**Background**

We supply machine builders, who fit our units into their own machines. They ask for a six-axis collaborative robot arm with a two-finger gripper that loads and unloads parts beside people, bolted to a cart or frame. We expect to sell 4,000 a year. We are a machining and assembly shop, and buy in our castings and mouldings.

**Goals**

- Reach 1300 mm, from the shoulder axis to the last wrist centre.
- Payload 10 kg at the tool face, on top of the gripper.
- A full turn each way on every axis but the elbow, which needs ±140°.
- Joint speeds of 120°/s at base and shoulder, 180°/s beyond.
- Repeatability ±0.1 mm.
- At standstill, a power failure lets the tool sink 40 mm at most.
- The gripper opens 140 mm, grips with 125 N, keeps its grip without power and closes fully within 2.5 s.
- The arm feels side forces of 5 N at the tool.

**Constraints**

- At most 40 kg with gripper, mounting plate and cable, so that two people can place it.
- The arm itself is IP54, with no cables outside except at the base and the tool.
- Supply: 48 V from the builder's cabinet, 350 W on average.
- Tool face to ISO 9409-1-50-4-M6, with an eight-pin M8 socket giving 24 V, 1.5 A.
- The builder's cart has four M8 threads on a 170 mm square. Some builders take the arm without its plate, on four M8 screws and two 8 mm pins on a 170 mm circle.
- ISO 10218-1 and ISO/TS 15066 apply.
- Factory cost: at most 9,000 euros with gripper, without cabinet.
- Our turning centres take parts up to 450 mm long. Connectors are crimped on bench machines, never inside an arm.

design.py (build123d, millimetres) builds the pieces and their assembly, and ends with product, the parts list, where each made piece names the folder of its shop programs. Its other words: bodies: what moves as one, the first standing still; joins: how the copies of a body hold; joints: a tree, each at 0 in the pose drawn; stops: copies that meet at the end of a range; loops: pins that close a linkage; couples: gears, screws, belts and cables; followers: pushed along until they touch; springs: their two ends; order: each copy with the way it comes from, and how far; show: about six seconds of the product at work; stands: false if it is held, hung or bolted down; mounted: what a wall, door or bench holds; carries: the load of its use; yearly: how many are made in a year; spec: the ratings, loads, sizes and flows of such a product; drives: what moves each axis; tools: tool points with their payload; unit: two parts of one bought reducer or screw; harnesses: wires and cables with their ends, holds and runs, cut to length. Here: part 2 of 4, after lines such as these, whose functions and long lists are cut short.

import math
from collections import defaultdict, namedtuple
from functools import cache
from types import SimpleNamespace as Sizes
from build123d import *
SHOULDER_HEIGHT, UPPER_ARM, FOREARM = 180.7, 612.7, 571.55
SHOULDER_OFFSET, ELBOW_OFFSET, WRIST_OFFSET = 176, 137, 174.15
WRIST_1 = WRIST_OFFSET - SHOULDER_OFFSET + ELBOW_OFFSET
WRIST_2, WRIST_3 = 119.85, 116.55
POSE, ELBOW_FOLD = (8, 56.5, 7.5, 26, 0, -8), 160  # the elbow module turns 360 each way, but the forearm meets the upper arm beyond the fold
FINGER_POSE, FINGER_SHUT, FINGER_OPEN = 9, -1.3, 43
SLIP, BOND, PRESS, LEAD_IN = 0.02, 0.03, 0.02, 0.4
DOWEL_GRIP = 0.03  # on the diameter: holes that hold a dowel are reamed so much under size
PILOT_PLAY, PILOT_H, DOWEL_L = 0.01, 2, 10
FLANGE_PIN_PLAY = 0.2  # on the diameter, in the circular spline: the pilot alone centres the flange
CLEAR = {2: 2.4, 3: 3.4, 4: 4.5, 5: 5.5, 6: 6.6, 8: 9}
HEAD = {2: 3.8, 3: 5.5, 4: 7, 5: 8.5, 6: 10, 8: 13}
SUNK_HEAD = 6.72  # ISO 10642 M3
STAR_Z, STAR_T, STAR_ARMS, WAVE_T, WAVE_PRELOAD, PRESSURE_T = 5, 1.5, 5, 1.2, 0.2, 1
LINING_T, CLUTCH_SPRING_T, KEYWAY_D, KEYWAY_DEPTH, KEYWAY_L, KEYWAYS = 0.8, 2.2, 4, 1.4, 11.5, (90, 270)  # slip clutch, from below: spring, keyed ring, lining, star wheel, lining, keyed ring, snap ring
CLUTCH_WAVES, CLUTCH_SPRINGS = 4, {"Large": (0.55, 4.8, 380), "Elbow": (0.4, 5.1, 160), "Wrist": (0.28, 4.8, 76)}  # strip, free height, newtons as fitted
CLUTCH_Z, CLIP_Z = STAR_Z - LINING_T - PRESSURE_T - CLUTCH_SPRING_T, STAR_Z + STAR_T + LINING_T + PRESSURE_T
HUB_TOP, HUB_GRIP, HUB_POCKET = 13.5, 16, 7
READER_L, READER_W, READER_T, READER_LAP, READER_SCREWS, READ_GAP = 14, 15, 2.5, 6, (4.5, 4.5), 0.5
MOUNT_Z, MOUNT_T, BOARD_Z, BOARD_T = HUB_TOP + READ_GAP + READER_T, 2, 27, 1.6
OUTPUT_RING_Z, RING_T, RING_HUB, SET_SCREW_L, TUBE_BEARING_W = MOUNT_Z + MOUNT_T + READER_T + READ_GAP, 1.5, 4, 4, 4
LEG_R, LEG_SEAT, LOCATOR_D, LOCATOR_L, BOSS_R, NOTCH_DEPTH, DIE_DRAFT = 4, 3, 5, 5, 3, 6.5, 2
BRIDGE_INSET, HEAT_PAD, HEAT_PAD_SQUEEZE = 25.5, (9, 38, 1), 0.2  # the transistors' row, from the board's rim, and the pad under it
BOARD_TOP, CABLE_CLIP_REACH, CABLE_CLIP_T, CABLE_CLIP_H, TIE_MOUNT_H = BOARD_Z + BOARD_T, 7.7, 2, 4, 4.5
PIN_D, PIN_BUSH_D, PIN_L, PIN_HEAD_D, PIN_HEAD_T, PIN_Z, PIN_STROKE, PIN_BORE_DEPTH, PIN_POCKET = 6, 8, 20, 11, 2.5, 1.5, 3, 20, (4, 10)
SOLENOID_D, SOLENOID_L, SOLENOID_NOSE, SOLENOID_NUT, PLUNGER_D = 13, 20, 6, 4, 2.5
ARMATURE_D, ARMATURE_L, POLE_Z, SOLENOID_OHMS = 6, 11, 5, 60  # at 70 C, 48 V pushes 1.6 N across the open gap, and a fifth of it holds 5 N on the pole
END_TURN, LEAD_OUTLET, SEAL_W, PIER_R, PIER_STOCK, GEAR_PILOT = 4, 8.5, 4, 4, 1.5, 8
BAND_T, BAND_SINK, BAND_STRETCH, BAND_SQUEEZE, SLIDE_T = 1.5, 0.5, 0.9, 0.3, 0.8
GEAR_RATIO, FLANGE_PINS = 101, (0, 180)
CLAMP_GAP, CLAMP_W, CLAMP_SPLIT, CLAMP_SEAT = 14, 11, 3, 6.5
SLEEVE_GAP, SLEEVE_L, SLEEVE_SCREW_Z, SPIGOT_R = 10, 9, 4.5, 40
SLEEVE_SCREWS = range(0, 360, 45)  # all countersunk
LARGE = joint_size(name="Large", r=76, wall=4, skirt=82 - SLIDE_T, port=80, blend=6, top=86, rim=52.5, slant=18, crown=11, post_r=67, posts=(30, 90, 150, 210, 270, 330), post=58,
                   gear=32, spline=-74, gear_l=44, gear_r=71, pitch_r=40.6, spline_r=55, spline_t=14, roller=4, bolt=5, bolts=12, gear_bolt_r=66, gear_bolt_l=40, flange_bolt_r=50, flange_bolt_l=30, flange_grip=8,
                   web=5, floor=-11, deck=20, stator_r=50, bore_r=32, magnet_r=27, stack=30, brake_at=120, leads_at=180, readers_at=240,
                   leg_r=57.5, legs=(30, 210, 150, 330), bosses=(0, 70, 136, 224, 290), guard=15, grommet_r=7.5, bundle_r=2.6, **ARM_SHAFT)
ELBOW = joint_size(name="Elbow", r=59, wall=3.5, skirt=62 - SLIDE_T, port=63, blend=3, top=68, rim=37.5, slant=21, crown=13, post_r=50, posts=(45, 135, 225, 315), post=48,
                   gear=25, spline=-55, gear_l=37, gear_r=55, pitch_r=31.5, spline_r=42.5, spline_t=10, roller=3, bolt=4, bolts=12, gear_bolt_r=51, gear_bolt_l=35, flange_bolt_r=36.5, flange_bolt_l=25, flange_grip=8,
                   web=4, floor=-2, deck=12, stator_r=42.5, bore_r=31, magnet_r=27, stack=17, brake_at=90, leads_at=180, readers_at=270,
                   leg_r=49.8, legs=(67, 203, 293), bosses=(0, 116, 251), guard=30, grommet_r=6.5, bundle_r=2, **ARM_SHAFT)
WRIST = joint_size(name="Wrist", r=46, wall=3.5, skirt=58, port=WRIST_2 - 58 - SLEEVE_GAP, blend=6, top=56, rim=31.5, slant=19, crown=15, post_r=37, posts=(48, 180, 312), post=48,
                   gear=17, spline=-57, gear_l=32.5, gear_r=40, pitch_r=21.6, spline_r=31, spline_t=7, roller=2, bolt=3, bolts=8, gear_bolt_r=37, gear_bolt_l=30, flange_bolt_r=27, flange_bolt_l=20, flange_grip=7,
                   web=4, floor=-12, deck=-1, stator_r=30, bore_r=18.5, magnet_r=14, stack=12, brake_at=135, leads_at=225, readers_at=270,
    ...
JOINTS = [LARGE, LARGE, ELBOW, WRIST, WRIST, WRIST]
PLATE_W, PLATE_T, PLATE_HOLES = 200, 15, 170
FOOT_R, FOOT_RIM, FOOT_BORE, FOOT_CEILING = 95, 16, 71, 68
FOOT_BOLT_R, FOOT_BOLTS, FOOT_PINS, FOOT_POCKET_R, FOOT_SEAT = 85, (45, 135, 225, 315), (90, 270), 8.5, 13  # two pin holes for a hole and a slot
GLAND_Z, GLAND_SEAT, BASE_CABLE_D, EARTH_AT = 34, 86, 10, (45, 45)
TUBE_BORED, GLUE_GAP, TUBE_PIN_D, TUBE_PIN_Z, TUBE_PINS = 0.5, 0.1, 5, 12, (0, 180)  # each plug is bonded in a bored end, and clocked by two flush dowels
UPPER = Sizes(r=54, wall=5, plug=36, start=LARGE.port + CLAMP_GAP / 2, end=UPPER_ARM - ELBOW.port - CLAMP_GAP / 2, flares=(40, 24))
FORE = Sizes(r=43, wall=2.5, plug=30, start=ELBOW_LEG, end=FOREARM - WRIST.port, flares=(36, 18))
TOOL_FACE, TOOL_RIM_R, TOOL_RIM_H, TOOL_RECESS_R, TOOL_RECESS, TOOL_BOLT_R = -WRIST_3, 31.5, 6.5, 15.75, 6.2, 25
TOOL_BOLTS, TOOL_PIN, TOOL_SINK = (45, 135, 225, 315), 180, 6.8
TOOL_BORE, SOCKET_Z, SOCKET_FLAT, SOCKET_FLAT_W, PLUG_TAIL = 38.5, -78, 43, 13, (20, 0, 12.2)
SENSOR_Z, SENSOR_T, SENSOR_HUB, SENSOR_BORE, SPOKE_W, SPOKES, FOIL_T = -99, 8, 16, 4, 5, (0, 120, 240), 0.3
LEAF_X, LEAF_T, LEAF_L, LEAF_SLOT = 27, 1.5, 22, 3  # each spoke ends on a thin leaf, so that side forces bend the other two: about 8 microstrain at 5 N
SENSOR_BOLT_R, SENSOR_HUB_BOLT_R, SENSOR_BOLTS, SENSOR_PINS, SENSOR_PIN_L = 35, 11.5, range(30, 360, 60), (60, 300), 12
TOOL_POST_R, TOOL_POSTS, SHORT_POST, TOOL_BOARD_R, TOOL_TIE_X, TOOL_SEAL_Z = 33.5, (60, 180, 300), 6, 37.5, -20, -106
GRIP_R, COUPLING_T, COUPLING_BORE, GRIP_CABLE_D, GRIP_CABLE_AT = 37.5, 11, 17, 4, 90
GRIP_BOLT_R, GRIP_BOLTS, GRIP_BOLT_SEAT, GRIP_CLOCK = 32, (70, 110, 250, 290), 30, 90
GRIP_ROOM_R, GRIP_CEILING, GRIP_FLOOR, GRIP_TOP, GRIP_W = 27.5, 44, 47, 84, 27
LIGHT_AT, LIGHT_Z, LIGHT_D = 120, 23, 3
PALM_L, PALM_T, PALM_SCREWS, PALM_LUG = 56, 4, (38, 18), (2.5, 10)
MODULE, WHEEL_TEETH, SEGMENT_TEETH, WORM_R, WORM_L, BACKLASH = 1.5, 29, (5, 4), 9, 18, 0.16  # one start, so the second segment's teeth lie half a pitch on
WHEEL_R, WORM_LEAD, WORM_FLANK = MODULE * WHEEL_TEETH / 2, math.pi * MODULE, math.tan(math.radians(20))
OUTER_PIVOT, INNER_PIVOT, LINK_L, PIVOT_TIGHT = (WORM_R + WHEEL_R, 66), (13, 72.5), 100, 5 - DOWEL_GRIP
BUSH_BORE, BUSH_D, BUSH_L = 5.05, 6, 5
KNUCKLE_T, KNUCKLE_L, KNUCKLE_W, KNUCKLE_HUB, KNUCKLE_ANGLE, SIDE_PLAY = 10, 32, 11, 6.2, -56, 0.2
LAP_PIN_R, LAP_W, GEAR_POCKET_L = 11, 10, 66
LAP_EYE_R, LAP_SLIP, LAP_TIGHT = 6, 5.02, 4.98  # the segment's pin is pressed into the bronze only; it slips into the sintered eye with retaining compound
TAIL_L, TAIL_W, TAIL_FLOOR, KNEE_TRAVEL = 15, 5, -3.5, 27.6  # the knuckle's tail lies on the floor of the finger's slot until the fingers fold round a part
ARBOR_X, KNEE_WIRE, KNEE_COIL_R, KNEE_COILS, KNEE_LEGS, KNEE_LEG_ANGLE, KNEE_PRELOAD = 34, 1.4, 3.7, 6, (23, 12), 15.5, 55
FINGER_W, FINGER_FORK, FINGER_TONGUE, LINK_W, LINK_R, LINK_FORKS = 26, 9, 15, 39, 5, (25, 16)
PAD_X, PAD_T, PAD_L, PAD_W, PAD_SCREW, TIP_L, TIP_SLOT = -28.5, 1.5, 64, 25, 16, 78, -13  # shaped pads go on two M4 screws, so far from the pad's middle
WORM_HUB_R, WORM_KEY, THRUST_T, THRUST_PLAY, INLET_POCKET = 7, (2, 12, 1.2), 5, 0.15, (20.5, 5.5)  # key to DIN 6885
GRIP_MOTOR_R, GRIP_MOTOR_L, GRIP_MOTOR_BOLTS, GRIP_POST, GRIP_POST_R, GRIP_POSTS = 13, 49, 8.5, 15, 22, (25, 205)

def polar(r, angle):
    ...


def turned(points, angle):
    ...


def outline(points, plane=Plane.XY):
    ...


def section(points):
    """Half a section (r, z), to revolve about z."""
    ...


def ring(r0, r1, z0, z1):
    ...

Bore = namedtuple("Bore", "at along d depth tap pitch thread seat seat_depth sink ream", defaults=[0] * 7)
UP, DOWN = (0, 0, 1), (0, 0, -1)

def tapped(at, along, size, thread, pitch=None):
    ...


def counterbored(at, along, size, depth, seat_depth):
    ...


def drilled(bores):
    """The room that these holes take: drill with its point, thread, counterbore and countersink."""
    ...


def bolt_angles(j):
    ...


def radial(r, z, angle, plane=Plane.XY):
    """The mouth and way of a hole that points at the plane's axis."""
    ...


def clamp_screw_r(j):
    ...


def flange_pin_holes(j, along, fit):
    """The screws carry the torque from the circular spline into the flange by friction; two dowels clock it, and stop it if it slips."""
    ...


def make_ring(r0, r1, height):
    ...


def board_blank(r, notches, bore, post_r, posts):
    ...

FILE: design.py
def tool_flange_profile():
    floor, root = TOOL_FACE + TOOL_RECESS, TOOL_RIM_R - 1.5
    return [(0, floor), (TOOL_RECESS_R, floor), (TOOL_RECESS_R, TOOL_FACE, -LEAD_IN), (TOOL_RIM_R, TOOL_FACE, -0.6), (TOOL_RIM_R, TOOL_SEAL_Z - 1.3), (root, TOOL_SEAL_Z - 1.3), (root, TOOL_SEAL_Z + 1.3),
            (TOOL_RIM_R, TOOL_SEAL_Z + 1.3), (TOOL_RIM_R, SENSOR_Z - 1, -0.6), (SENSOR_HUB, SENSOR_Z - 1), (SENSOR_HUB, SENSOR_Z), (0, SENSOR_Z)]


def tool_flange_holes():
    return Sizes(face=[*(tapped((*polar(TOOL_BOLT_R, a), TOOL_FACE), UP, 6, 9.5)._replace(sink=TOOL_SINK) for a in TOOL_BOLTS), Bore((*polar(TOOL_BOLT_R, TOOL_PIN), TOOL_FACE), UP, 6, 7, sink=TOOL_SINK, ream=1)],
                 back=[*(tapped((*polar(SENSOR_HUB_BOLT_R, a), SENSOR_Z), DOWN, 4, 7.1)._replace(depth=8.4) for a in SENSOR_BOLTS),
                       *(Bore((*polar(SENSOR_HUB_BOLT_R, a), SENSOR_Z), DOWN, 4 - DOWEL_GRIP, 7, ream=1) for a in SENSOR_PINS)])


def make_tool_flange():
    with BuildPart() as flange:
        revolve(section(tool_flange_profile()), Axis.Z)
        add(drilled(sum(vars(tool_flange_holes()).values(), [])), mode=Mode.SUBTRACT)
    return flange.part


def make_tool_board():
    with BuildPart() as board:
        add(board_blank(TOOL_BOARD_R, [(0, 16, 8), (SPOKES[1], 16, 9)], 0, TOOL_POST_R, TOOL_POSTS))
        with Locations((TOOL_TIE_X, -3), (TOOL_TIE_X, 3)):  # for the bus's cable tie
            Hole(1.5)
    return board.part


# ================================================================ gripper
def coupling_profile():
    return [(TOOL_RIM_R + SLIP, -3, -LEAD_IN), (GRIP_R, -3, -0.6), (GRIP_R, COUPLING_T, -LEAD_IN), (GRIP_ROOM_R - 0.05, COUPLING_T), (GRIP_ROOM_R - 0.05, COUPLING_T + 1.5, -LEAD_IN),
            (COUPLING_BORE, COUPLING_T + 1.5, -1), (COUPLING_BORE, 0), (TOOL_RIM_R + SLIP, 0)]


def coupling_holes():
    top = COUPLING_T + 1.5
    return Sizes(top=[*(counterbored((*polar(TOOL_BOLT_R, a), top), DOWN, 6, top + 0.5, top - 4) for a in TOOL_BOLTS), Bore((*polar(TOOL_BOLT_R, TOOL_PIN), top), DOWN, 6 - DOWEL_GRIP, top + 1.5, ream=1),
                      *(tapped((*polar(GRIP_BOLT_R, a + GRIP_CLOCK), COUPLING_T), DOWN, 4, 7.2) for a in GRIP_BOLTS)],
                 cable=[Bore(*radial(GRIP_R, COUPLING_T / 2, GRIP_CABLE_AT), GRIP_CABLE_D + 2, GRIP_R - INLET_POCKET[0])])


def make_coupling():
    with BuildPart() as coupling:
        revolve(section(coupling_profile()), Axis.Z)
        with Locations(polar(INLET_POCKET[0], GRIP_CABLE_AT)):
            Hole(INLET_POCKET[1])
        add(drilled(sum(vars(coupling_holes()).values(), [])), mode=Mode.SUBTRACT)
    return coupling.part


def gripper_body_profile():
    return [(GRIP_ROOM_R, COUPLING_T, -LEAD_IN), (GRIP_R, COUPLING_T, -LEAD_IN), (GRIP_R, GRIP_TOP - 11, 6), (27, GRIP_TOP), (WORM_R + MODULE + 0.8, GRIP_TOP), (WORM_R + MODULE + 0.8, GRIP_FLOOR), (5, GRIP_FLOOR),
            (5, GRIP_CEILING), (GRIP_ROOM_R, GRIP_CEILING)]


def gripper_shoulder():
    """What is milled from each side of the head (y, z): a flat, a level ledge and a sloping shoulder."""
    return [(GRIP_W / 2, GRIP_TOP + 1), (GRIP_W / 2, GRIP_FLOOR + 4), (28, GRIP_FLOOR + 4), (GRIP_R + 0.5, GRIP_FLOOR - 6), (GRIP_R + 1, GRIP_TOP + 1)]


def gripper_sill():
    """The height of the wall that shuts the gear's pocket under each knuckle; the open knuckle stops on it."""
    arm = math.radians(90 + KNUCKLE_ANGLE - FINGER_OPEN)
    return OUTER_PIVOT[1] - KNUCKLE_W / 2 / math.cos(arm) + (GRIP_R - OUTER_PIVOT[0]) * math.tan(arm)


def gripper_body_holes():
    x, y = PALM_SCREWS[0] / 2, PALM_SCREWS[1] / 2
    return Sizes(under=[tapped((*polar(GRIP_POST_R, a), GRIP_CEILING), UP, 3, 7) for a in GRIP_POSTS],
                 motor=[Bore((side * GRIP_MOTOR_BOLTS, 0, GRIP_FLOOR), DOWN, CLEAR[3], 3.5, sink=SUNK_HEAD + 0.2) for side in (-1, 1)],
                 top=[*(tapped((*p, GRIP_TOP), DOWN, 3, 7) for p in ring(-x, x, -y, y))],
                 bolts=[counterbored((*polar(GRIP_BOLT_R, a), GRIP_FLOOR + 4), DOWN, 4, GRIP_FLOOR + 5 - COUPLING_T, GRIP_FLOOR + 4 - GRIP_BOLT_SEAT) for a in GRIP_BOLTS],
                 light=[Bore(*radial(GRIP_R, LIGHT_Z, LIGHT_AT), LIGHT_D, GRIP_R - GRIP_ROOM_R + 1)],
                 pivots=[Bore((side * px, GRIP_W / 2, pz), (0, -1, 0), PIVOT_TIGHT, GRIP_W + 1.5, ream=1) for px, pz in (OUTER_PIVOT, INNER_PIVOT) for side in (-1, 1)])


def make_gripper_body():
    with BuildPart() as body:
        revolve(section(gripper_body_profile()), Axis.Z)
        extrude([Rot(0, 0, a) * outline(gripper_shoulder(), Plane.YZ) for a in (0, 180)], GRIP_R + 1, both=True, mode=Mode.SUBTRACT)
        with BuildSketch(Plane.XY.offset(GRIP_FLOOR)):
            SlotOverall(GEAR_POCKET_L, KNUCKLE_T + 2 * SIDE_PLAY)
        extrude(amount=GRIP_TOP, mode=Mode.SUBTRACT)
        with Locations((0, 0, gripper_sill())):
            Box(3 * GRIP_R, KNUCKLE_T + 2 * SIDE_PLAY, GRIP_TOP, align=(Align.CENTER, Align.CENTER, Align.MIN), mode=Mode.SUBTRACT)
        add(drilled(sum(vars(gripper_body_holes()).values(), [])), mode=Mode.SUBTRACT)
    return body.part


def palm_outline():
    return [(*p, 4) for p in ring(-PALM_L / 2, PALM_L / 2, -GRIP_W / 2, GRIP_W / 2)]


def palm_holes():
    x, y = PALM_SCREWS[0] / 2, PALM_SCREWS[1] / 2
    return [*(Bore((*p, PALM_T), DOWN, CLEAR[3], PALM_T + 1, sink=SUNK_HEAD) for p in ring(-x, x, -y, y)), Bore((0, 0, PALM_T), DOWN, 8, PALM_T + 2, ream=1)]


def palm_lug():
    """It hangs in the body's slot and shuts the gear's pocket above the knuckle."""
    return [(*p, 0.8) for p in ring(PALM_L / 2 - PALM_LUG[0], PALM_L / 2, -KNUCKLE_T / 2, KNUCKLE_T / 2)]


def make_palm():
    with BuildPart() as palm:
        extrude(outline(palm_outline()), PALM_T)
        extrude([outline(turned(palm_lug(), a)) for a in (0, 180)], -PALM_LUG[1])
        add(drilled(palm_holes()), mode=Mode.SUBTRACT)
    return palm.part


KNUCKLE_END = Vector(polar(KNUCKLE_L, KNUCKLE_ANGLE))
FINGER_WAY = Vector(LINK_L, 0) - KNUCKLE_END
FINGER_L, FINGER_ANGLE = FINGER_WAY.length, math.degrees(math.atan2(FINGER_WAY.Y, FINGER_WAY.X))
KNEE_PLACE, ARBOR = Pos(KNUCKLE_END) * Rot(0, 0, FINGER_ANGLE), (ARBOR_X, TAIL_FLOOR + KNEE_WIRE / 2 + KNEE_COIL_R)
SEGMENT_AT, WORM_Z = 90.4 + (FINGER_SHUT + FINGER_OPEN) / 2, OUTER_PIVOT[1] - WORM_L / 2  # 0.4 degrees past the middle, so that the last tooth clears the palm when open
TIP_PIVOT = (INNER_PIVOT[0] - OUTER_PIVOT[0], INNER_PIVOT[1] - OUTER_PIVOT[1])


def knuckle_face():
    """Hub, arm, the tail behind the knee, and the lever that the worm segment is pinned to."""
    with BuildSketch() as face:
        Circle(KNUCKLE_HUB)
        with Locations(KNUCKLE_END / 2):
            SlotCenterToCenter(KNUCKLE_L, KNUCKLE_W, rotation=KNUCKLE_ANGLE)
        with Locations(KNEE_PLACE * Pos(TAIL_L / 2, TAIL_FLOOR + TAIL_W / 2)):
            SlotCenterToCenter(TAIL_L, TAIL_W)
        with PolarLocations(LAP_PIN_R / 2, 1, SEGMENT_AT):
            SlotCenterToCenter(LAP_PIN_R, LAP_W)
        with PolarLocations(LAP_PIN_R, 1, SEGMENT_AT):
            Circle(LAP_EYE_R)
    return face.sketch


def knuckle_lap():
    """Here the knuckle is half as thick, and the segment lies on it."""
    return outline(turned(ring(-KNUCKLE_L, KNUCKLE_HUB + SIDE_PLAY, -KNUCKLE_L / 2, KNUCKLE_L / 2), KNUCKLE_ANGLE))


def pivot_holes(thick, *holes):
    return [Bore((x, y, thick / 2), DOWN, d, thick + 1.5, ream=1) for (x, y), d in holes]


def knuckle_holes():
    return pivot_holes(KNUCKLE_T, ((0, 0), BUSH_D), (polar(KNUCKLE_L, KNUCKLE_ANGLE), BUSH_D), (polar(LAP_PIN_R, SEGMENT_AT), LAP_SLIP))


def make_knuckle():
    with BuildPart() as knuckle:
        extrude(knuckle_face(), KNUCKLE_T / 2, both=True)
        extrude(knuckle_lap(), KNUCKLE_T, mode=Mode.SUBTRACT)
        add(drilled(knuckle_holes()), mode=Mode.SUBTRACT)
    return knuckle.part


def finger_sizes():
    """Outline, width, pivots, the fork's slot (x0, x1, z0, z1), the blind slot for tail and spring, and the root of the tongue."""
    half = KNUCKLE_T / 2 + SIDE_PLAY
    return Sizes(outline=[(-6.5, -7, 6), (FINGER_L + 5, -5, 4.8), (FINGER_L + 5, 5, 4.8), (-6.5, 7, 6)], width=FINGER_W,
                 holes=pivot_holes(FINGER_W, ((0, 0), PIVOT_TIGHT), (ARBOR, PIVOT_TIGHT), ((FINGER_L, 0), BUSH_D)),
                 shape=slot_outline, slots=[(-12, FINGER_FORK, -half, half)], blind=(-12, ARBOR_X + KNEE_LEGS[1] + 5, -half, half), tongue=FINGER_L - FINGER_TONGUE)


def inner_link_sizes():
    half = GRIP_W / 2 + SIDE_PLAY
    return Sizes(outline=[(*p, LINK_R) for p in ring(-LINK_R, LINK_L + LINK_R, -LINK_R, LINK_R)], width=LINK_W, holes=pivot_holes(LINK_W, ((0, 0), BUSH_D), ((LINK_L, 0), BUSH_D)),
                 shape=slot_outline, slots=[(-LINK_R - 6, LINK_FORKS[0], -half, half), (LINK_L - LINK_FORKS[1], LINK_L + LINK_R + 6, -half, half)], blind=None, tongue=None)


def fingertip_sizes():
    face, half = PAD_X + PAD_T, KNUCKLE_T / 2 + SIDE_PLAY
    return Sizes(outline=[(6, -8.5, 5.5), (6, 5, 5.5), (face + 10, 19, 10), (face + 6, TIP_L, 2), (face, TIP_L), (face, 3, 5)], width=GRIP_W,
                 holes=pivot_holes(GRIP_W, ((0, 0), PIVOT_TIGHT), (TIP_PIVOT, PIVOT_TIGHT)) + [tapped((face, TIP_L - PAD_L / 2 + side * PAD_SCREW, 0), (1, 0, 0), 4, 10) for side in (-1, 1)], shape=ring, slots=[(TIP_SLOT, 7, -half, half)], blind=None, tongue=None)


def slot_outline(*slot):
    return [(*p, 4.5) for p in ring(*slot)]


def make_gripper_link(s):
    with BuildPart() as link:
        extrude(outline(s.outline), s.width / 2, both=True)
        extrude([section(s.shape(*slot)) for slot in s.slots], TIP_L, both=True, mode=Mode.SUBTRACT)
        if s.blind:
            extrude(Pos(0, TAIL_FLOOR) * section(slot_outline(*s.blind)), TIP_L, dir=(0, 1, 0), mode=Mode.SUBTRACT)
        if s.tongue:
            extrude([section(ring(s.tongue, 2 * s.tongue, side * KNUCKLE_T / 2, side * s.width)) for side in (-1, 1)], TIP_L, both=True, mode=Mode.SUBTRACT)
        add(drilled(s.holes), mode=Mode.SUBTRACT)
    return link.part


def knee_spring_legs():
    """Root and tip of each leg: the first presses on the knuckle's tail, the second on the floor of the finger's slot."""
    z = (KNEE_COILS + KNEE_LEG_ANGLE / 360) * KNEE_WIRE / 2
    return [turned([(0, -KNEE_COIL_R, -z), (-KNEE_LEGS[0], -KNEE_COIL_R, -z)], -KNEE_LEG_ANGLE), [(0, -KNEE_COIL_R, z), (KNEE_LEGS[1], -KNEE_COIL_R, z)]]


def make_knee_spring():
    legs, r = knee_spring_legs(), KNEE_WIRE / 2
    with BuildPart() as spring:
        revolve(section(ring(KNEE_COIL_R - r, KNEE_COIL_R + r, legs[0][0][2] - r, legs[1][0][2] + r)), Axis.Z)
        for root, tip in legs:
            leg = Vector(tip) - Vector(root)
            with BuildSketch(Plane(root, z_dir=leg)):
                Circle(r - 0.01)
            extrude(amount=leg.length)
    return spring.part


def pad_outline():
    return [(*p, 2) for p in ring(-PAD_L / 2, PAD_L / 2, -PAD_W / 2, PAD_W / 2)]


def make_pad():
    with BuildPart() as pad:
        extrude(outline(pad_outline()), PAD_T)
        with Locations((-PAD_SCREW, 0), (PAD_SCREW, 0)):
            Hole(CLEAR[4] / 2)
    return pad.part


def make_gripper_board():
    return board_blank(GRIP_ROOM_R - 1, [], GRIP_MOTOR_R + 0.5, GRIP_POST_R, [-a for a in GRIP_POSTS])


# ================================================================ bought parts
def make_round(profile, holes=()):
    with BuildPart() as part:
        revolve(section(profile), Axis.Z)
        if holes:
            add(drilled(holes), mode=Mode.SUBTRACT)
    return part.part


@cache
def make_screw(size, length, head="cap"):
    r = size / 2
    top, crown = {"cap": (size, [(r, 0), (HEAD[size] / 2, 0), (HEAD[size] / 2, size, -0.1 * size)]), "button": (1.65, [(r, 0), (2.85, 0), (2.85, 0.4), (1.9, 1.65, 1.2)]),
                  "sunk": (0, [(r, r - SUNK_HEAD / 2), (SUNK_HEAD / 2, 0)])}[head]
    with BuildPart() as screw:
        revolve(section([(0, -length), (r, -length, -0.12 * size), *crown, (0, top)]), Axis.Z)
        with BuildSketch(Plane.XY.offset(top)):
            RegularPolygon(size * (0.4 if head == "cap" else 0.33), 6, major_radius=False)
        extrude(amount=-size * (0.55 if head == "cap" else 0.35), mode=Mode.SUBTRACT)
    return screw.part


def make_dowel(d, length):
    return make_round([(0, 0), (d / 2, 0, -0.1 * d), (d / 2, length, -0.1 * d), (0, length)])


STUD = 6


def make_standoff(length):
    with BuildPart() as post:
        with BuildSketch():
            RegularPolygon(2.5, 6, major_radius=False, rotation=30)
        extrude(amount=length)
        Cylinder(1.5, STUD, align=(Align.CENTER, Align.CENTER, Align.MAX))
        with Locations((0, 0, length)):
            Hole(1.5, min(length - 0.8, 7))
    return post.part


def make_o_ring(r, cord):
    with BuildPart() as seal:
        Torus(r, cord / 2)
    return seal.part


def make_bearing_ring(bore, r, w, outer):
    split_r = bore + 0.32 * (r - bore)
    r0, r1 = (split_r + 0.03, r) if outer else (bore, split_r)
    race = lambda r: [(r, w / 2 - 1), (r + 1, w / 2), (r, w / 2 + 1)]
    return make_round([(r0, 0), (r1, 0, -0.3), (r1, w, -0.3), (r0, w), *race(r0)[::-1]] if outer else [(r0, 0, -0.3), (r1, 0), *race(r1), (r1, w), (r0, w, -0.3)])


def make_set_screw():
    with BuildPart() as screw:
        revolve(section([(0, -SET_SCREW_L), (1, -SET_SCREW_L, -0.24), (1, 0), (0, 0)]), Axis.Z)
        with BuildSketch():
            RegularPolygon(0.45, 6, major_radius=False)
        extrude(amount=-1.5, mode=Mode.SUBTRACT)
    return screw.part


def gear_holes(j):
    return [Bore((*polar(j.gear_bolt_r, a), j.shoulder), DOWN, CLEAR[j.bolt], j.gear_l) for a in bolt_angles(j)]


def race_holes(j):
    return [tapped((*polar(j.flange_bolt_r, a), j.spline + j.spline_t), UP, j.bolt, 2 * j.bolt + 1.5) for a in bolt_angles(j)]


def roller_race(j, r):
    middle = j.shoulder - 3 - (j.gear_grip - 3) / 2
    return [(r, middle - j.roller), (r + j.roller, middle), (r, middle + j.roller)]


def seal_radii(j):
    """Of the O-rings in the circular spline's face and in the flexspline's brim."""
    return j.pitch_r + 1.4, j.spline_r + 3


def make_roller_outer(j):
    low, r = j.shoulder - j.gear_grip, j.spline_r + 0.04
    return make_round([(r, low), (j.gear_r - SLIP, low, -LEAD_IN), (j.gear_r - SLIP, j.shoulder - 3), (r, j.shoulder - 3), *roller_race(j, r)[::-1]], gear_holes(j))


def make_roller_inner(j):
    low, high = j.spline + j.spline_t, j.shoulder - 3.5
    return make_round([(j.pitch_r + 1.2, low), (j.spline_r, low), *roller_race(j, j.spline_r), (j.spline_r, high), (j.pitch_r + 1.2, high)], race_holes(j))


def make_flexspline(j):
    z, r, teeth, seal = j.shoulder, j.pitch_r, j.spline + j.spline_t, seal_radii(j)[1]
    return make_round([(r - 1, j.spline + 1), (r - 0.1, j.spline + 1), (r - 0.1, teeth), (r - 0.4, teeth + 1), (r - 0.4, z - 2, 1), (j.spline_r + 1, z - 2), (j.spline_r + 1, z - 3), (j.gear_r - SLIP, z - 3),
                       (j.gear_r - SLIP, z, -0.6), (seal + 0.7, z), (seal + 0.7, z - 0.8), (seal - 0.7, z - 0.8), (seal - 0.7, z), (j.spline_r + 1, z), (j.spline_r + 1, z - 1.4), (r - 1, z - 1.4, 1.6)], gear_holes(j))


def make_circular_spline(j):
    z, seal = j.spline, seal_radii(j)[0]
    return make_round([(j.pitch_r, z), (seal - 0.7, z), (seal - 0.7, z + 0.8), (seal + 0.7, z + 0.8), (seal + 0.7, z), (j.spline_r, z, -0.6), (j.spline_r, z + j.spline_t), (j.pitch_r, z + j.spline_t)],
                      [*(Bore((*polar(j.flange_bolt_r, a), z), UP, CLEAR[j.bolt], j.spline_t + 1) for a in bolt_angles(j)), *flange_pin_holes(j, UP, FLANGE_PIN_PLAY)])


def make_wave_generator(j):
    low, high, r = j.spline + 1, j.spline + j.spline_t, j.pitch_r - 1.1
    balls = lambda z, way: [(0.8 * r, z), (0.8 * r, z + way), (r - 1, z + way), (r - 1, z)]
    return make_round([(j.shaft_r + 1.25, low), *balls(low, 1), (r, low), (r, high), *balls(high, -1)[::-1], (j.shaft_r + 1.25, high, -LEAD_IN)])


def make_stator(j):
    """An 18-slot stack with a coil on each tooth, and a potted outlet that leads the wires out under the star wheel."""
    with BuildPart() as stator:
        revolve(section(ring(j.bore_r, j.stator_r - BOND, -j.stack, 0)), Axis.Z)
        with BuildSketch(Plane.XY.offset(END_TURN)):
            with PolarLocations((j.bore_r + j.stator_r) / 2 - 0.8, 18):
                RectangleRounded(j.stator_r - j.bore_r - 3, 0.33 * j.bore_r, 0.12 * j.bore_r)
        extrude(amount=-j.stack - 2 * END_TURN)
        extrude(outline(turned([(*p, 1.5) for p in ring(j.stator_r - 4, j.stator_r + LEAD_OUTLET + 2.5, -4.5, 4.5)], j.leads_at)), END_TURN - 1)
    return stator.part


def make_snap_ring(j):
    with BuildPart() as clip:
        with BuildSketch():
            Circle(j.star_bore + 2.5)
            Circle(j.groove_r, mode=Mode.SUBTRACT)
            Rectangle(2 * j.star_bore, 2.5, align=(Align.MIN, Align.CENTER), mode=Mode.SUBTRACT)
            with PolarLocations(j.star_bore + 1.2, 2, -12, 48):
                Circle(0.6, mode=Mode.SUBTRACT)
        extrude(amount=j.clip_t)
    return clip.part


def make_clutch_spring(j):
    """Two wave rings, joined crest to crest."""
    t, middle, bore, pitch = CLUTCH_SPRINGS[j.name][0], (CLUTCH_SPRING_T + WAVE_PRELOAD) / 2, j.star_bore, 360 / CLUTCH_WAVES
    ramp, far = polar(bore, pitch / 4)[1] - 0.5, 2 * j.lining_r
    under = [(-far, 0), (-ramp, 0), (ramp, middle - t), (far, middle - t)]
    with BuildPart() as wave:
        extrude(outline([polar(r, a) for r, a in ring(bore, 1.2 * j.lining_r, 0, pitch / 2)], Plane.XY.offset(-1)), middle + 2)
        extrude(outline([*under, *((y, z + t) for y, z in under[::-1])], Plane.YZ.rotated((0, 0, pitch / 4))), far, mode=Mode.INTERSECT)
        mirror(about=Plane.XZ)
    with BuildPart() as spring:
        with PolarLocations(0, CLUTCH_WAVES):
            add(wave.part)
        mirror(about=Plane.XY.offset(middle))
        add(make_ring(bore + 0.05, j.lining_r, 2 * middle), mode=Mode.INTERSECT)
    return spring.part


def make_retainer(j, bore):
    with BuildPart() as clip:
        add(make_ring(bore, bore + j.retainer_w, j.retainer_t))
        Box(2 * bore, 1.5, 2 * j.retainer_t, align=(Align.MIN, Align.CENTER, Align.CENTER), mode=Mode.SUBTRACT)
    return clip.part


def make_lip_seal(r, outer, width):
    """Its lip points down, toward the grease."""
    return make_round([(r, 0.8), (r + 0.8, 0.4), (r + 1.4, width - 1.2), (outer - 1.2, width - 1.2), (outer - 1.2, 0), (outer, 0), (outer, width - 0.2, -LEAD_IN), (r + 0.8, width - 0.2)])


def motor_ring_hole(j):
    return tapped(*radial(j.ring_r, (CLIP_Z + j.clip_t + HUB_TOP) / 2, 0), 2, j.ring_r - j.hub_seat + 0.2)


def make_motor_ring(j):
    return make_round(ring(j.hub_seat + SLIP, j.ring_r, CLIP_Z + j.clip_t, HUB_TOP), [motor_ring_hole(j)])


def output_ring_hole(j):
    return tapped(*radial(j.tube_r + RING_HUB, OUTPUT_RING_Z + RING_T + 1.1, j.set_at), 2, RING_HUB + 0.2)


def make_output_ring(j):
    """Its foot stands on the tube bearing's inner ring, which sets the gap to the read head."""
    bore, foot, z = j.tube_r, MOUNT_Z + TUBE_BEARING_W, OUTPUT_RING_Z
    return make_round([(bore, foot), (j.tube_r + 1, foot), (j.tube_r + 1, z), (j.ring_r, z), (j.ring_r, z + RING_T), (j.tube_r + RING_HUB, z + RING_T),
                       (j.tube_r + RING_HUB, z + RING_HUB), (bore, z + RING_HUB)], [output_ring_hole(j)])


def make_heat_pad():
    with BuildPart() as pad:
        with BuildSketch():
            RectangleRounded(*HEAT_PAD[:2], 2)
        extrude(amount=HEAT_PAD[2])
    return pad.part

def make_read_head(hole):
    """x = 0 lies at the rim of its ring."""
    with BuildPart() as head:
        with BuildSketch():
            with Locations((READER_L / 2 - READER_LAP, 0)):
                RectangleRounded(READER_L, READER_W, 1)
            with Locations(*[(READER_SCREWS[0], side * READER_SCREWS[1]) for side in (-1, 1)]):
                Circle(hole / 2, mode=Mode.SUBTRACT)
        extrude(amount=READER_T)
    return head.part


def make_solenoid():
    bore, room, nose, stop = PLUNGER_D / 2 + 0.04, ARMATURE_D / 2 + 0.1, SOLENOID_NOSE / 2, POLE_Z + ARMATURE_L + PIN_STROKE
    return make_round([(bore, -MOUNT_T - SOLENOID_NUT), (nose, -MOUNT_T - SOLENOID_NUT), (nose, 0), (SOLENOID_D / 2, 0), (SOLENOID_D / 2, SOLENOID_L, -0.5), (0, SOLENOID_L),
                       (0, stop), (room, stop), (room, POLE_Z), (bore, POLE_Z)])


def make_solenoid_nut():
    with BuildPart() as nut:
        with BuildSketch():
            RegularPolygon(4, 6, major_radius=False)
            Circle(SOLENOID_NOSE / 2, mode=Mode.SUBTRACT)
        extrude(amount=SOLENOID_NUT)
    return nut.part


def make_plunger():
    """Push rod and armature; powered, the armature lies on the pole."""
    tip, top = PIN_Z + PIN_HEAD_T - MOUNT_Z - MOUNT_T, POLE_Z + ARMATURE_L
    return make_round([(0, tip), (PLUNGER_D / 2, tip), (PLUNGER_D / 2, POLE_Z), (ARMATURE_D / 2, POLE_Z), (ARMATURE_D / 2, top), (0, top)])


def make_tube_grommet(j):
    r = j.tube_bore
    return make_round([(r - 1, -1, 0.8), (r + 2, -1, 0.5), (r + 2, 0), (r + 0.2, 0), (r + 0.2, 4, -0.3), (r - 1, 4, -0.3)])


def make_board_grommet(j, bore):
    """Pushed into the board, it grips the bus above the hollow shaft."""
    r = j.grommet_r
    return make_round([(bore, -1, 0.8), (r + 1, -1, 0.5), (r + 1, 0), (r, 0), (r, BOARD_T), (r + 1, BOARD_T), (r + 1, BOARD_T + 1, 0.5), (bore + 2.5, BOARD_T + 1), (bore + 1.5, BOARD_T + 4), (bore, BOARD_T + 4, 0.8)])


def make_cable_clip(j):
    """Its eye lies under a screw of the board; the bus snaps into its jaw from the side."""
    with BuildPart() as clip:
        with BuildSketch():
            SlotCenterPoint((CABLE_CLIP_REACH / 2, 0), (0, 0), 6)
        extrude(amount=CABLE_CLIP_T)
        Hole(1.6)
        with Locations((CABLE_CLIP_REACH, 0, CABLE_CLIP_H / 2)):
            Cylinder(j.port_bus_r + 1.2, CABLE_CLIP_H)
            Hole(j.port_bus_r)
            Box(j.port_bus_r, 5, CABLE_CLIP_H, align=(Align.CENTER, Align.MAX, Align.CENTER), mode=Mode.SUBTRACT)
    return clip.part


def make_tie_mount():
    """Its thin foot is bonded in the bore of a flange; the bus lies along x."""
    with BuildPart() as mount:
        extrude(outline([(*p, 1.5) for p in ring(-5, 5, -8, 8)]), 1.5)
        extrude(outline(ring(-4, 4, -1.5, 1.5)), TIE_MOUNT_H)
        extrude(section(ring(-2, 2, 1.5, TIE_MOUNT_H - 1.2)), 2, both=True, mode=Mode.SUBTRACT)
        with Locations(Pos(0, 0, ELBOW.port_bore) * Rot(0, -90, 0)):
            Cylinder(ELBOW.port_bore, 10, mode=Mode.INTERSECT)
    return mount.part


def make_gland():
    with BuildPart() as gland:
        revolve(section([(0, -8), (8, -8), (8, 7), (9.4, 7), (9.4, 25, 4), (0, 25)]), Axis.Z)
        for z, height in ((0, 3.5), (7, 9)):
            with BuildSketch(Plane.XY.offset(z)):
                RegularPolygon(10, 6, major_radius=False)
            extrude(amount=height)
        Hole(BASE_CABLE_D / 2)
    return gland.part


def make_gauge_foil():
    """On each spoke one full bridge lies on top, and one on the two flaps down its flanks."""
    middle, length = (SENSOR_HUB + LEAF_X) / 2, 5
    with BuildPart() as foil:
        with BuildSketch():
            Circle(SENSOR_BORE + 3.5)
            with PolarLocations(0, len(SPOKES)):
                Rectangle(LEAF_X + LEAF_T, SPOKE_W - 1, align=(Align.MIN, Align.CENTER))
            Circle(SENSOR_BORE, mode=Mode.SUBTRACT)
        extrude(amount=FOIL_T)
        for width, top, mode in ((SPOKE_W + 2 * FOIL_T, FOIL_T, Mode.ADD), (SPOKE_W, 0, Mode.SUBTRACT)):
            with BuildSketch(Plane.XY.offset(top)):
                with PolarLocations(middle, len(SPOKES)):
                    Rectangle(length, width)
            extrude(amount=1 - SENSOR_T, mode=mode)
    return foil.part


def make_tool_socket():
    return make_round([(0, -6), (4, -6), (4, 0), (5.5, 0), (5.5, 1), (4, 1), (4, 7), (2.8, 7), (2.8, 2), (0, 2)])


def make_tool_plug():
    """Angled M8 plug: z along the socket, the cable leaves along x."""
    with BuildPart() as plug:
        revolve(section([(0, 2.2), (2.75, 2.2), (2.75, 8), (4.8, 8), (4.8, 17, 2), (0, 17)]), Axis.Z)
        with Locations(Pos(0, 0, PLUG_TAIL[2]) * Rot(0, 90, 0)):
            Cone(3.9, 3, PLUG_TAIL[0], align=(Align.CENTER, Align.CENTER, Align.MIN))
    return plug.part


def make_plug_nut():
    return make_round([(4, 1.5), (5, 1.5, -0.4), (5, 8, -0.4), (2.75, 8), (2.75, 7), (4, 7)])


def make_cable_sleeve():
    """Its barb catches behind the coupling's wall."""
    r = GRIP_CABLE_D / 2
    return make_round([(r, -14.5), (r + 0.8, -14.5), (r + 1.6, -12.8), (r + 1.1, -12.8), (r + 1.1, 0), (r + 2, 0), (r + 0.8, 7), (r, 7)])


def make_status_light():
    """A light pipe, from the lamp at the board's rim to the outside."""
    r, inside = LIGHT_D / 2 + PRESS, GRIP_ROOM_R - GRIP_R
    return make_round([(0, inside), (r, inside, -0.3), (r, 0), (r + 0.5, 0), (r + 0.5, 0.8, 0.6), (0, 0.8)])


def grip_motor_holes():
    return [tapped((side * GRIP_MOTOR_BOLTS, 0, 0), DOWN, 3, 6) for side in (-1, 1)]


def make_grip_motor():
    return make_round([(0, -GRIP_MOTOR_L), (GRIP_MOTOR_R, -GRIP_MOTOR_L, -1), (GRIP_MOTOR_R, 0, -0.5), (4.97, 0), (4.97, 2), (3.03, 2), (3.03, -4), (4.5, -4), (4.5, -6), (0, -6)], grip_motor_holes())


KEY_PLACE = Pos(3 - WORM_KEY[2], 0, OUTER_PIVOT[1]) * Rot(0, 90, 0)


def make_worm_key():
    with BuildPart() as key:
        with BuildSketch():
            SlotOverall(WORM_KEY[1], WORM_KEY[0])
        extrude(amount=WORM_KEY[0])
    return key.part


def make_grip_motor_shaft():
    with BuildPart() as shaft:
        revolve(section(ring(0, 3, -6, GRIP_TOP + PALM_T - 0.5 - GRIP_CEILING)), Axis.Z)
        revolve(section(ring(0, 4.4, -6, -4.05)), Axis.Z)  # the last planet carrier, which keeps it in the gearhead
        add(Pos(0, 0, -GRIP_CEILING) * KEY_PLACE * make_worm_key(), mode=Mode.SUBTRACT)
    return shaft.part


def thread_half(r):
    """Half the thickness of the worm's thread at this radius."""
    return WORM_LEAD / 4 - (r - WORM_R) * WORM_FLANK


def make_worm():
    """Right-handed. It slides on its key, so the grip's thrust goes into the ball bearings and never into the motor."""
    tooth_z = OUTER_PIVOT[1] - math.radians(SEGMENT_AT - 90 - FINGER_POSE) * WHEEL_R
    crest = (WORM_Z - tooth_z) * 360 / WORM_LEAD + 180
    radii = [WORM_R + MODULE * k / 4 for k in range(-5, 5)]
    rising, falling = ([polar(r, crest + side * thread_half(r) * 360 / WORM_LEAD) for r in radii] for side in (-1, 1))
    with BuildSketch() as cross:
        with BuildLine():
            Spline(*rising)
            ThreePointArc(rising[-1], polar(radii[-1], crest), falling[-1])
            Spline(*falling)
            ThreePointArc(falling[0], polar(radii[0], crest + 180), rising[0])
        make_face()
    with BuildPart() as worm:
        add(Solid.extrude_linear_with_rotation(cross.face(), (0, 0, 0), (0, 0, WORM_L), WORM_L * 360 / WORM_LEAD))
        revolve(section(ring(0, WORM_HUB_R - 0.5, GRIP_FLOOR + THRUST_T - WORM_Z, GRIP_TOP - THRUST_T - THRUST_PLAY - WORM_Z)), Axis.Z)
        Hole(3.01)
        Box(3.2 + WORM_KEY[0] - WORM_KEY[2], WORM_KEY[0] + 2 * SLIP, GRIP_TOP, align=(Align.MIN, Align.CENTER, Align.CENTER), mode=Mode.SUBTRACT)
    return worm.part


def tooth_gap(z):
    """The gap that the worm's thread rolls out of the wheel, z beside the wheel's middle plane."""
    def rolled(u, side):
        r, screw = math.hypot(u, z), WORM_LEAD / math.tau
        along, slope = screw * math.atan2(z, u) + side * (thread_half(r) + BACKLASH / 2), -screw * z / r ** 2 - side * WORM_FLANK * u / r
        touch = (WORM_R - u) / slope
        return Vector(turned([(OUTER_PIVOT[0] - u, touch)], math.degrees((along - touch) / WHEEL_R))[0])

    deepest, shallowest = math.sqrt((WORM_R + 1.2 * MODULE) ** 2 - z ** 2), WORM_R - 1.2 * MODULE
    flanks = [[rolled(u, side) for u in (shallowest, (shallowest + deepest) / 2, deepest)] for side in (-1, 1)]
    roots = [flank[-1].normalized() * (OUTER_PIVOT[0] - deepest - 0.1) for flank in flanks]
    with BuildSketch(Plane.XY.offset(z)) as gap:
        with BuildLine():
            ThreePointArc(*flanks[0])
            Polyline(flanks[0][-1], *roots, flanks[1][-1])
            ThreePointArc(*flanks[1][::-1])
            Line(flanks[1][0], flanks[0][0])
        make_face()
    return gap.sketch.face()


def make_worm_segment(teeth):
    """A segment of the throated bronze wheel that is hobbed to match the worm: about 320 MPa on the flanks at a grip of 125 N."""
    pitch, half, rim = 360 / WHEEL_TEETH, KNUCKLE_T / 2, WHEEL_R + 1.1 * MODULE
    gap = Solid.make_loft([tooth_gap(k * (half + 0.2) / 2).outer_wire() for k in range(-2, 3)])
    with BuildPart() as segment:
        with BuildSketch():
            add(outline([(0, 0), *(polar(2 * rim, side * teeth * pitch / 2) for side in (-1, 1))]))
            Circle(rim, mode=Mode.INTERSECT)
            Circle(KNUCKLE_HUB)
            Rectangle(LAP_PIN_R, LAP_W, align=(Align.MIN, Align.CENTER))
            with Locations((LAP_PIN_R, 0)):
                Circle(LAP_EYE_R)
        extrude(amount=half, both=True)
        Cylinder(LAP_PIN_R + LAP_EYE_R + SIDE_PLAY, half, align=(Align.CENTER, Align.CENTER, Align.MAX), mode=Mode.SUBTRACT)
        Torus(OUTER_PIVOT[0], WORM_R - MODULE, rotation=(0, 0, 180), mode=Mode.SUBTRACT)
        add([Rot(0, 0, (k - teeth / 2) * pitch) * gap for k in range(teeth + 1)], mode=Mode.SUBTRACT)
        add(drilled(pivot_holes(KNUCKLE_T, ((0, 0), BUSH_D), ((LAP_PIN_R, 0), LAP_TIGHT))), mode=Mode.SUBTRACT)
    return segment.part


# ================================================================ frames: HOUSED with each joint's housing, DRIVEN with its output
ALONG_X, FLIP = Rot(0, 90, 0), Rot(180, 0, 0)
PLATE = Rot(0, 0, 90)  # the cable leaves at the back
FOOT = PLATE * Pos(0, 0, PLATE_T)
O1 = FOOT * Pos(0, 0, SHOULDER_HEIGHT)
J1 = O1 * Rot(0, 0, 90 + POSE[0])
O2 = J1 * ALONG_X * Pos(0, 0, SHOULDER_OFFSET)
J2 = O2 * Rot(0, 0, 180 - POSE[1])
J3 = J2 * Pos(UPPER_ARM, 0, 0) * Rot(0, 0, 180)
O3 = J3 * Rot(0, 0, 180 - POSE[2])
KNEE = O3 * Pos(0, 0, -ELBOW_OFFSET)
J4 = KNEE * Pos(FOREARM, 0, 0) * Rot(0, 180, 0)
O4 = J4 * Rot(0, 0, 180 + POSE[3])
J5 = O4 * Pos(0, 0, -WRIST_1) * ALONG_X.inverse()
O5 = J5 * Rot(0, 0, 90 + POSE[4])
J6 = O5 * Pos(0, 0, -WRIST_2) * ALONG_X.inverse()
O6 = J6 * Rot(0, 0, 90 + POSE[5])
COUPLING = O6 * Pos(0, 0, TOOL_FACE) * FLIP
GRIPPER = COUPLING * Rot(0, 0, GRIP_CLOCK)
HOUSED, DRIVEN = [J1, J2, J3, J4, J5, J6], [O1, O2, O3, O4, O5, O6]
AXES = ["base", "shoulder", "elbow", "wrist 1", "wrist 2", "wrist 3"]
LINKS = ["foot", "shoulder link", "upper arm", "forearm", "wrist 1 link", "wrist 2 link", "tool end"]


def point(frame, *xyz):
    return [round(v, 3) for v in (frame * Pos(*xyz)).position]


def way(frame, *xyz):
    return [round(v, 6) for v in (frame * Pos(*xyz)).position - frame.position]


# ================================================================ every copy, with its place, body, joins and step of assembly
PLACES, BODIES, JOINS, MODULES = defaultdict(list), {link: [] for link in LINKS}, [], []


def put(piece, place, body):
    PLACES[piece].append(place)
    BODIES.setdefault(body, []).append(f"{piece}-{len(PLACES[piece])}")
    return BODIES[body][-1]


def put_round(piece, frame, r, angles, z, body, turn=Location()):
    return [put(piece, frame * Rot(0, 0, a) * Pos(r, 0, z) * turn, body) for a in angles]


def step(copies, source=None, travel=40, **more):
    return {"put": [copies] if isinstance(copies, str) else copies, **({"from": source, "travel": travel} if source else {}), **more}


def group(name, steps, source, travel):
    return [{"group": name, "steps": steps}, step("@" + name, source, travel)]


def joint_module(k):
    """Puts one servo module, and gives the steps that build it."""
    j, at, out, name = JOINTS[k], HOUSED[k], DRIVEN[k], AXES[k]
    fixed, moved = (LINKS[k + 1], LINKS[k]) if k < 2 else (LINKS[k], LINKS[k + 1])
    rotor, brake, up, down = f"{name} rotor", f"{name} brake pin", way(at, *UP), way(at, *DOWN)
    deck, own, kit = at * Pos(0, 0, j.deck), j.name + " ", j.kit + " "
    pin_at, reader_at = deck * Pos(*polar(j.pin_r, j.brake_at)), deck * Rot(0, 0, j.readers_at) * Pos(j.ring_r, 0, MOUNT_Z)
    rear_at, front_at, plate_at, plate_top = at * Pos(0, 0, j.rear), at * Pos(0, 0, j.front), deck * Pos(0, 0, MOUNT_Z), MOUNT_Z + MOUNT_T

    housing = put("Long wrist housing" if k == 4 else own + "housing", at, fixed)
    stator = put(own + "stator", deck, fixed)
    rear = [put(kit + "bearing outer", rear_at, fixed), put(kit + "bearing inner", rear_at, rotor)]
    bore_ring, shaft_ring = put(kit + "bore retaining ring", rear_at * Pos(0, 0, -j.retainer_t), fixed), put(kit + "shaft retaining ring", rear_at * Pos(0, 0, j.bearing_w), rotor)
    seal, front_seal = put(kit + "lip seal", at * Pos(0, 0, j.shoulder + 0.2), fixed), put(kit + "front seal", front_at * Pos(0, 0, -WAVE_T - 0.2) * FLIP, moved)
    flexspline, cam, spline = put(own + "flexspline", at, fixed), put(own + "wave generator", at, rotor), put(own + "circular spline", out, moved)
    races = [put(own + "crossed roller outer", at, fixed), put(own + "crossed roller inner", out, moved)]
    brim_seal, face_seal = put(own + "brim O-ring", at * Pos(0, 0, j.shoulder - 0.4), fixed), put(own + "flange O-ring", out * Pos(0, 0, j.spline + 0.4), moved)
    shaft = put(own + "motor shaft", at, rotor)
    gear_screws = put_round(own + "gear screw", at, j.gear_bolt_r, bolt_angles(j), j.shoulder - j.gear_grip, fixed, FLIP)
    slide = put(own + "slide ring", at, fixed)
    flange = put(own + "output flange", out, moved)
    preload = put(kit + "preload spring", front_at * Pos(0, 0, -WAVE_T - WAVE_PRELOAD), moved)
    front = [put(kit + "bearing outer", front_at, moved), put(kit + "bearing inner", front_at, rotor)]
    tube, mouth = put(own + "wire tube", out * Pos(0, 0, j.nose), moved), put(kit + "tube grommet", out * Pos(0, 0, j.nose), moved)
    flange_screws = put_round(own + "flange screw", out, j.flange_bolt_r, bolt_angles(j), j.spline - j.flange_grip, moved, FLIP)
    dowels = put_round(own + "flange pin", out, j.flange_bolt_r, FLANGE_PINS, j.spline - DOWEL_L / 2, moved)
    hub, magnets = put(own + "rotor hub", at, rotor), put(own + "rotor", deck * Pos(0, 0, -j.stack), rotor)
    bush = put("Brake bush", pin_at * Pos(0, 0, -PIN_BORE_DEPTH), fixed)
    spring, pin = put("Brake spring", pin_at * Pos(0, 0, -PIN_BORE_DEPTH), fixed), put("Brake pin", pin_at * Pos(0, 0, PIN_Z), brake)
    star = put(own + "star wheel", deck * Rot(0, 0, j.brake_at + 180 / STAR_ARMS) * Pos(0, 0, STAR_Z), f"{name} star wheel")
    washer, clip = put(own + "wave washer", deck * Pos(0, 0, CLUTCH_Z), rotor), put(kit + "snap ring", deck * Pos(0, 0, CLIP_Z), rotor)
    rings = [put(kit + "pressure ring", deck * Pos(0, 0, z), rotor) for z in (CLUTCH_Z + CLUTCH_SPRING_T, CLIP_Z - PRESSURE_T)]
    linings = [put(kit + "friction lining", deck * Pos(0, 0, z), rotor) for z in (STAR_Z - LINING_T, STAR_Z + STAR_T)]
    motor_ring, output_ring = put(kit + "motor encoder ring", deck, rotor), put(kit + "output encoder ring", deck, moved)
    motor_set = put_round("Set screw", deck, j.hub_seat + SET_SCREW_L, [0], motor_ring_hole(j).at[2], rotor, ALONG_X)
    output_set = put_round("Set screw", deck, j.tube_r - SLIP + SET_SCREW_L, [j.set_at], output_ring_hole(j).at[2], moved, ALONG_X)
    locators = put_round("Dowel sleeve", deck, j.leg_r, j.legs[:2], -LOCATOR_L / 2, fixed)
    plate, plate_screws = put(own + "mounting plate", plate_at, fixed), put_round("Plate screw", deck, j.leg_r, j.legs, plate_top - LEG_SEAT, fixed)
    guide = [put(kit + "tube bearing outer", plate_at, fixed), put(kit + "tube bearing inner", plate_at, moved)]
    pads = put_round("Heat pad", deck, j.plate_r - BRIDGE_INSET, [j.leads_at] * j.clamped, BOARD_Z - HEAT_PAD[2] + HEAT_PAD_SQUEEZE, fixed)
    solenoid, plunger = put("Brake solenoid", pin_at * Pos(0, 0, plate_top), fixed), put("Solenoid plunger", pin_at * Pos(0, 0, plate_top), f"{name} plunger")
    nut = put("Solenoid nut", pin_at * Pos(0, 0, MOUNT_Z - SOLENOID_NUT), fixed)
    motor_head, output_head = put("Motor read head", reader_at * Pos(0, 0, -READER_T), fixed), put("Output read head", reader_at * Pos(0, 0, MOUNT_T), fixed)
    head_screws = [put("Read head screw", reader_at * Pos(READER_SCREWS[0], side * READER_SCREWS[1], MOUNT_T + READER_T), fixed) for side in (-1, 1)]
    grommet = "Arm board grommet" if j is LARGE else "Wrist board grommet" if k < 5 else "Tool bus grommet"
    board, eye = (put(piece, deck * Pos(0, 0, BOARD_Z), fixed) for piece in (own + "drive board", grommet))
    board_screws, posts = put_round("Button screw", deck, j.boss_r, j.bosses[1:], BOARD_TOP, fixed), put_round(f"Standoff {j.post} mm", deck, j.post_r, j.posts, 0, fixed)
    bus_clip, clip_screw = (put(piece, deck * Pos(j.boss_r, 0, BOARD_TOP + z), fixed) for piece, z in ((kit + "cable clip", 0), ("Clip screw", CABLE_CLIP_T)))

    JOINS.extend([a, b, "glue"] for a, b in ((stator, housing), (magnets, hub), (tube, flange), (guide[1], tube), *((pad, plate) for pad in pads)))
    JOINS.extend([a, b, "press"] for a, b in ((rear[0], housing), (rear[1], shaft), (front[1], shaft), (seal, housing), (cam, shaft), (hub, shaft), (slide, housing), (guide[0], plate), (mouth, tube),
                                              (front_seal, flange), (bush, housing), *((dowel, flange) for dowel in dowels), *((locator, housing) for locator in locators)))
    JOINS.extend([a, b, "snap"] for a, b in ((clip, hub), (bore_ring, housing), (shaft_ring, shaft)))
    MODULES.append(Sizes(j=j, at=at, out=out, deck=deck, pin_at=pin_at, name=name, fixed=fixed, moved=moved, rotor=rotor, brake=brake, housing=housing, stator=stator, magnets=magnets, cam=cam, toothed=flexspline if k < 2 else spline,
                         flange=flange, star=star, lining=linings[0], spring=spring, pin=pin, solenoid=solenoid, plunger=plunger, board=board, eye=eye, post=posts[0], bus_clip=bus_clip, motor_head=motor_head, output_head=output_head))
    return [step(housing), step(stator, up, 90), step(locators, up, 70), step(bush, up, 70), step(rear, down, 70), step(bore_ring, down, 70), step(seal, down, 70),
            *group(f"{name} gear", [step([flexspline, cam, spline, *races]), step(shaft, up, 70), step(brim_seal, up, 80), step(face_seal, down, 20)], down, 130), step(gear_screws, down, 70),
            step(shaft_ring, up, 90),
            # hub and front bearing are pressed on while the shaft's other end is bare and stands on the anvil, so that no ball carries the force
            *group(f"{name} rotor", [step(hub), step(magnets, down, 40)], up, 90), step(front, down, 20), step(slide, down, 20),
            *group(f"{name} output", [step(flange), step(dowels, up, 20), step(front_seal, up, 20), step(preload, up, 20)], down, 40), step(flange_screws, down, 40),
            step(spring, up, 70), step(pin, up, 70), *(step(part, up, 60) for part in (washer, rings[0], linings[0], star, linings[1], rings[1], clip, motor_ring)), step(motor_set, way(at, 1, 0, 0), 80),
            *group(f"{name} mounting plate", [step(plate), step(guide, up, 15), step([solenoid, plunger], up, 25), step(nut, down, 20),
                                               step(motor_head, down, 20), step(output_head, up, 20), step(head_screws, up, 20), *(step(pad, up, 15) for pad in pads)], up, 70),
            step(plate_screws, up, 70),
            # the tube goes in from the output side, its glued foot last, and the plate's bearing holds it upright while that cures; a drop of removable retaining compound
            # takes up its play in the bearing, so with the set screws undone, rings and plate lift off the brake again
            step(tube, down, 160), step(output_ring, up, 50), step(output_set, way(at, *polar(1, j.set_at), 0), 80),
            step(board, up, 50), step(bus_clip, up, 50), step([clip_screw, *board_screws], up, 50), step(posts, up, 70), step(mouth, down, 20), *([step(eye, up, 30)] if k else [])]


def clamp(j, at, body, lower, upper):
    """Two half rings draw the toothed flanges together."""
    frames = [at * Rot(0, 0, a) for a in (0, 180)]
    halves = [put(f"{j.name} clamp half", f, body) for f in frames]
    screws = [put("Clamp screw", f * Pos(clamp_screw_r(j), CLAMP_SEAT, 0) * Rot(-90, 0, 0), body) for f in frames]
    JOINS.extend([half, flange, "clamp"] for half in halves for flange in (lower, upper))
    band = put(f"{j.name} band", at * Pos(0, 0, -BAND_SQUEEZE - CLAMP_GAP / 2), body)
    return [*(step(c, way(f, 0, 1, 0), 80) for c, f in zip(halves + screws, frames * 2)), step(band, in_place="opened")]  # a closed band, stretched on


def sleeve(at, body):
    """Radial screws hold the spigot in the sleeve; at: on the sleeve's shoulder, z toward its mouth."""
    frames = [at * Rot(0, 0, a) * Pos(WRIST.band_r - 0.15, 0, SLEEVE_SCREW_Z) * ALONG_X for a in SLEEVE_SCREWS]
    return [*(step(put("Countersunk screw", f, body), way(f, *UP), 15) for f in frames), step(put("Wrist band", at * Pos(0, 0, -BAND_SQUEEZE), body), in_place="opened")]


def bonded_tube(name, tube, at, body, collars):
    """The dowels go in while the glue is wet, and set the axes at both ends parallel."""
    at = at * ALONG_X
    middle, ends = put(name, at * Pos(0, 0, tube.start + tube.flares[0]), body), []
    steps = [step(middle)]
    for collar, frame, flare in zip(collars, (at * Pos(0, 0, tube.start), at * Pos(0, 0, tube.end) * FLIP), tube.flares):
        ends.append(put(collar, frame, body))
        pins = put_round("Tube pin", frame, tube.r - DOWEL_L - 0.1, TUBE_PINS, flare + TUBE_PIN_Z, body, ALONG_X)
        JOINS.extend([[ends[-1], middle, "glue"], *([pin, ends[-1], "press"] for pin in pins)])
        steps += [step(ends[-1], way(frame, *DOWN), 50), *(step(pin, way(frame, *polar(1, a), 0), 40) for pin, a in zip(pins, TUBE_PINS))]
    return ends, group(name.lower(), steps, way(at, *UP), 30)


GLAND = FOOT * Pos(GLAND_SEAT, 0, GLAND_Z) * ALONG_X
EARTH = FOOT * Pos(*EARTH_AT, FOOT_CEILING) * FLIP
SOCKET = O6 * Pos(SOCKET_FLAT, 0, SOCKET_Z) * ALONG_X
SENSOR = O6 * Pos(0, 0, SENSOR_Z + SENSOR_T)
GRIP_INLET = COUPLING * Rot(0, 0, GRIP_CABLE_AT) * Pos(GRIP_R, 0, COUPLING_T / 2) * ALONG_X
TIE_MOUNTS = [frame * Pos(x - 6, -ELBOW.port_bore, 0) * Rot(-90, 0, 0) for frame, x in ((J2, UPPER.end - 1), (KNEE, FORE.start))]


def foot_steps():
    body, up = LINKS[0], list(UP)
    plate, pins = put("Base plate", PLATE, body), put_round("Foot pin", FOOT, FOOT_BOLT_R, FOOT_PINS, -9.5, body)
    JOINS.extend([pin, plate, "press"] for pin in pins)
    return [step(plate), step(pins, up, 20),
            *group("foot", [step(put("Foot", FOOT, body)), step(put("Cable gland", GLAND, body), way(GLAND, *UP), 25), step(put("Earth screw", EARTH * Pos(0, 0, 1), body), list(DOWN), 80)], up, 20),
            step(put_round("Foot washer", FOOT, FOOT_BOLT_R, FOOT_BOLTS, FOOT_SEAT, body), up, 90), step(put_round("Foot bolt", FOOT, FOOT_BOLT_R, FOOT_BOLTS, FOOT_SEAT + 1.6, body), up, 110)]


def tool_end_steps():
    body, up = LINKS[6], way(O6, *UP)
    flexure, gauges = put("Sensor flexure", O6 * Pos(0, 0, SENSOR_Z), body), put("Strain gauge foil", SENSOR, body)
    pins = put_round("Sensor pin", O6, SENSOR_HUB_BOLT_R, SENSOR_PINS, SENSOR_Z - SENSOR_PIN_L / 2, body)
    JOINS.extend([[gauges, flexure, "glue"], *([pin, "Tool flange-1", "press"] for pin in pins)])
    return [step(put("Tool housing", O6, body)),
            *group("force sensor", [step(put("Tool flange", O6, body)), step(put("Tool O-ring", O6 * Pos(0, 0, TOOL_SEAL_Z), body), up, 15), step(pins, up, 15), step(flexure, up, 15), step(gauges, up, 15),
                                    step(put_round("Sensor hub screw", SENSOR, SENSOR_HUB_BOLT_R, SENSOR_BOLTS, 0, body), up, 20)], up, 70),
            step(put_round("Sensor rim screw", SENSOR, SENSOR_BOLT_R, SENSOR_BOLTS, 0, body), up, 50), step(put_round(f"Standoff {SHORT_POST} mm", SENSOR, TOOL_POST_R, TOOL_POSTS, 0, body), up, 50),
            step(put("Tool board", SENSOR * Pos(0, 0, SHORT_POST), body), up, 40), step(put_round("Button screw", SENSOR, TOOL_POST_R, TOOL_POSTS, SHORT_POST + BOARD_T, body), up, 40),
            step(put("Tool socket", SOCKET, body), way(SOCKET, *UP), 15)]


def finger_frames(side):
    """Knuckle, finger, inner link and fingertip of one side; their z is the way of the pins."""
    flat, swing = GRIPPER * Rot(0, 0, 180 * side) * Rot(90, 0, 0), Rot(0, 0, 90 - FINGER_POSE)
    knuckle = flat * Pos(*OUTER_PIVOT) * swing
    return knuckle, knuckle * KNEE_PLACE, flat * Pos(*INNER_PIVOT) * swing, knuckle * Pos(LINK_L, 0) * swing.inverse()


def bushes(eye, frame, half, body, faces=(Location(), FLIP)):
    """A plain bush, pressed flush into each face of an eye."""
    steps = []
    for face in faces:
        bush = put("Pivot bush", frame * face * Pos(0, 0, half - BUSH_L), body)
        JOINS.append([bush, eye, "press"])
        steps.append(step(bush, way(frame * face, *UP), 15))
    return steps
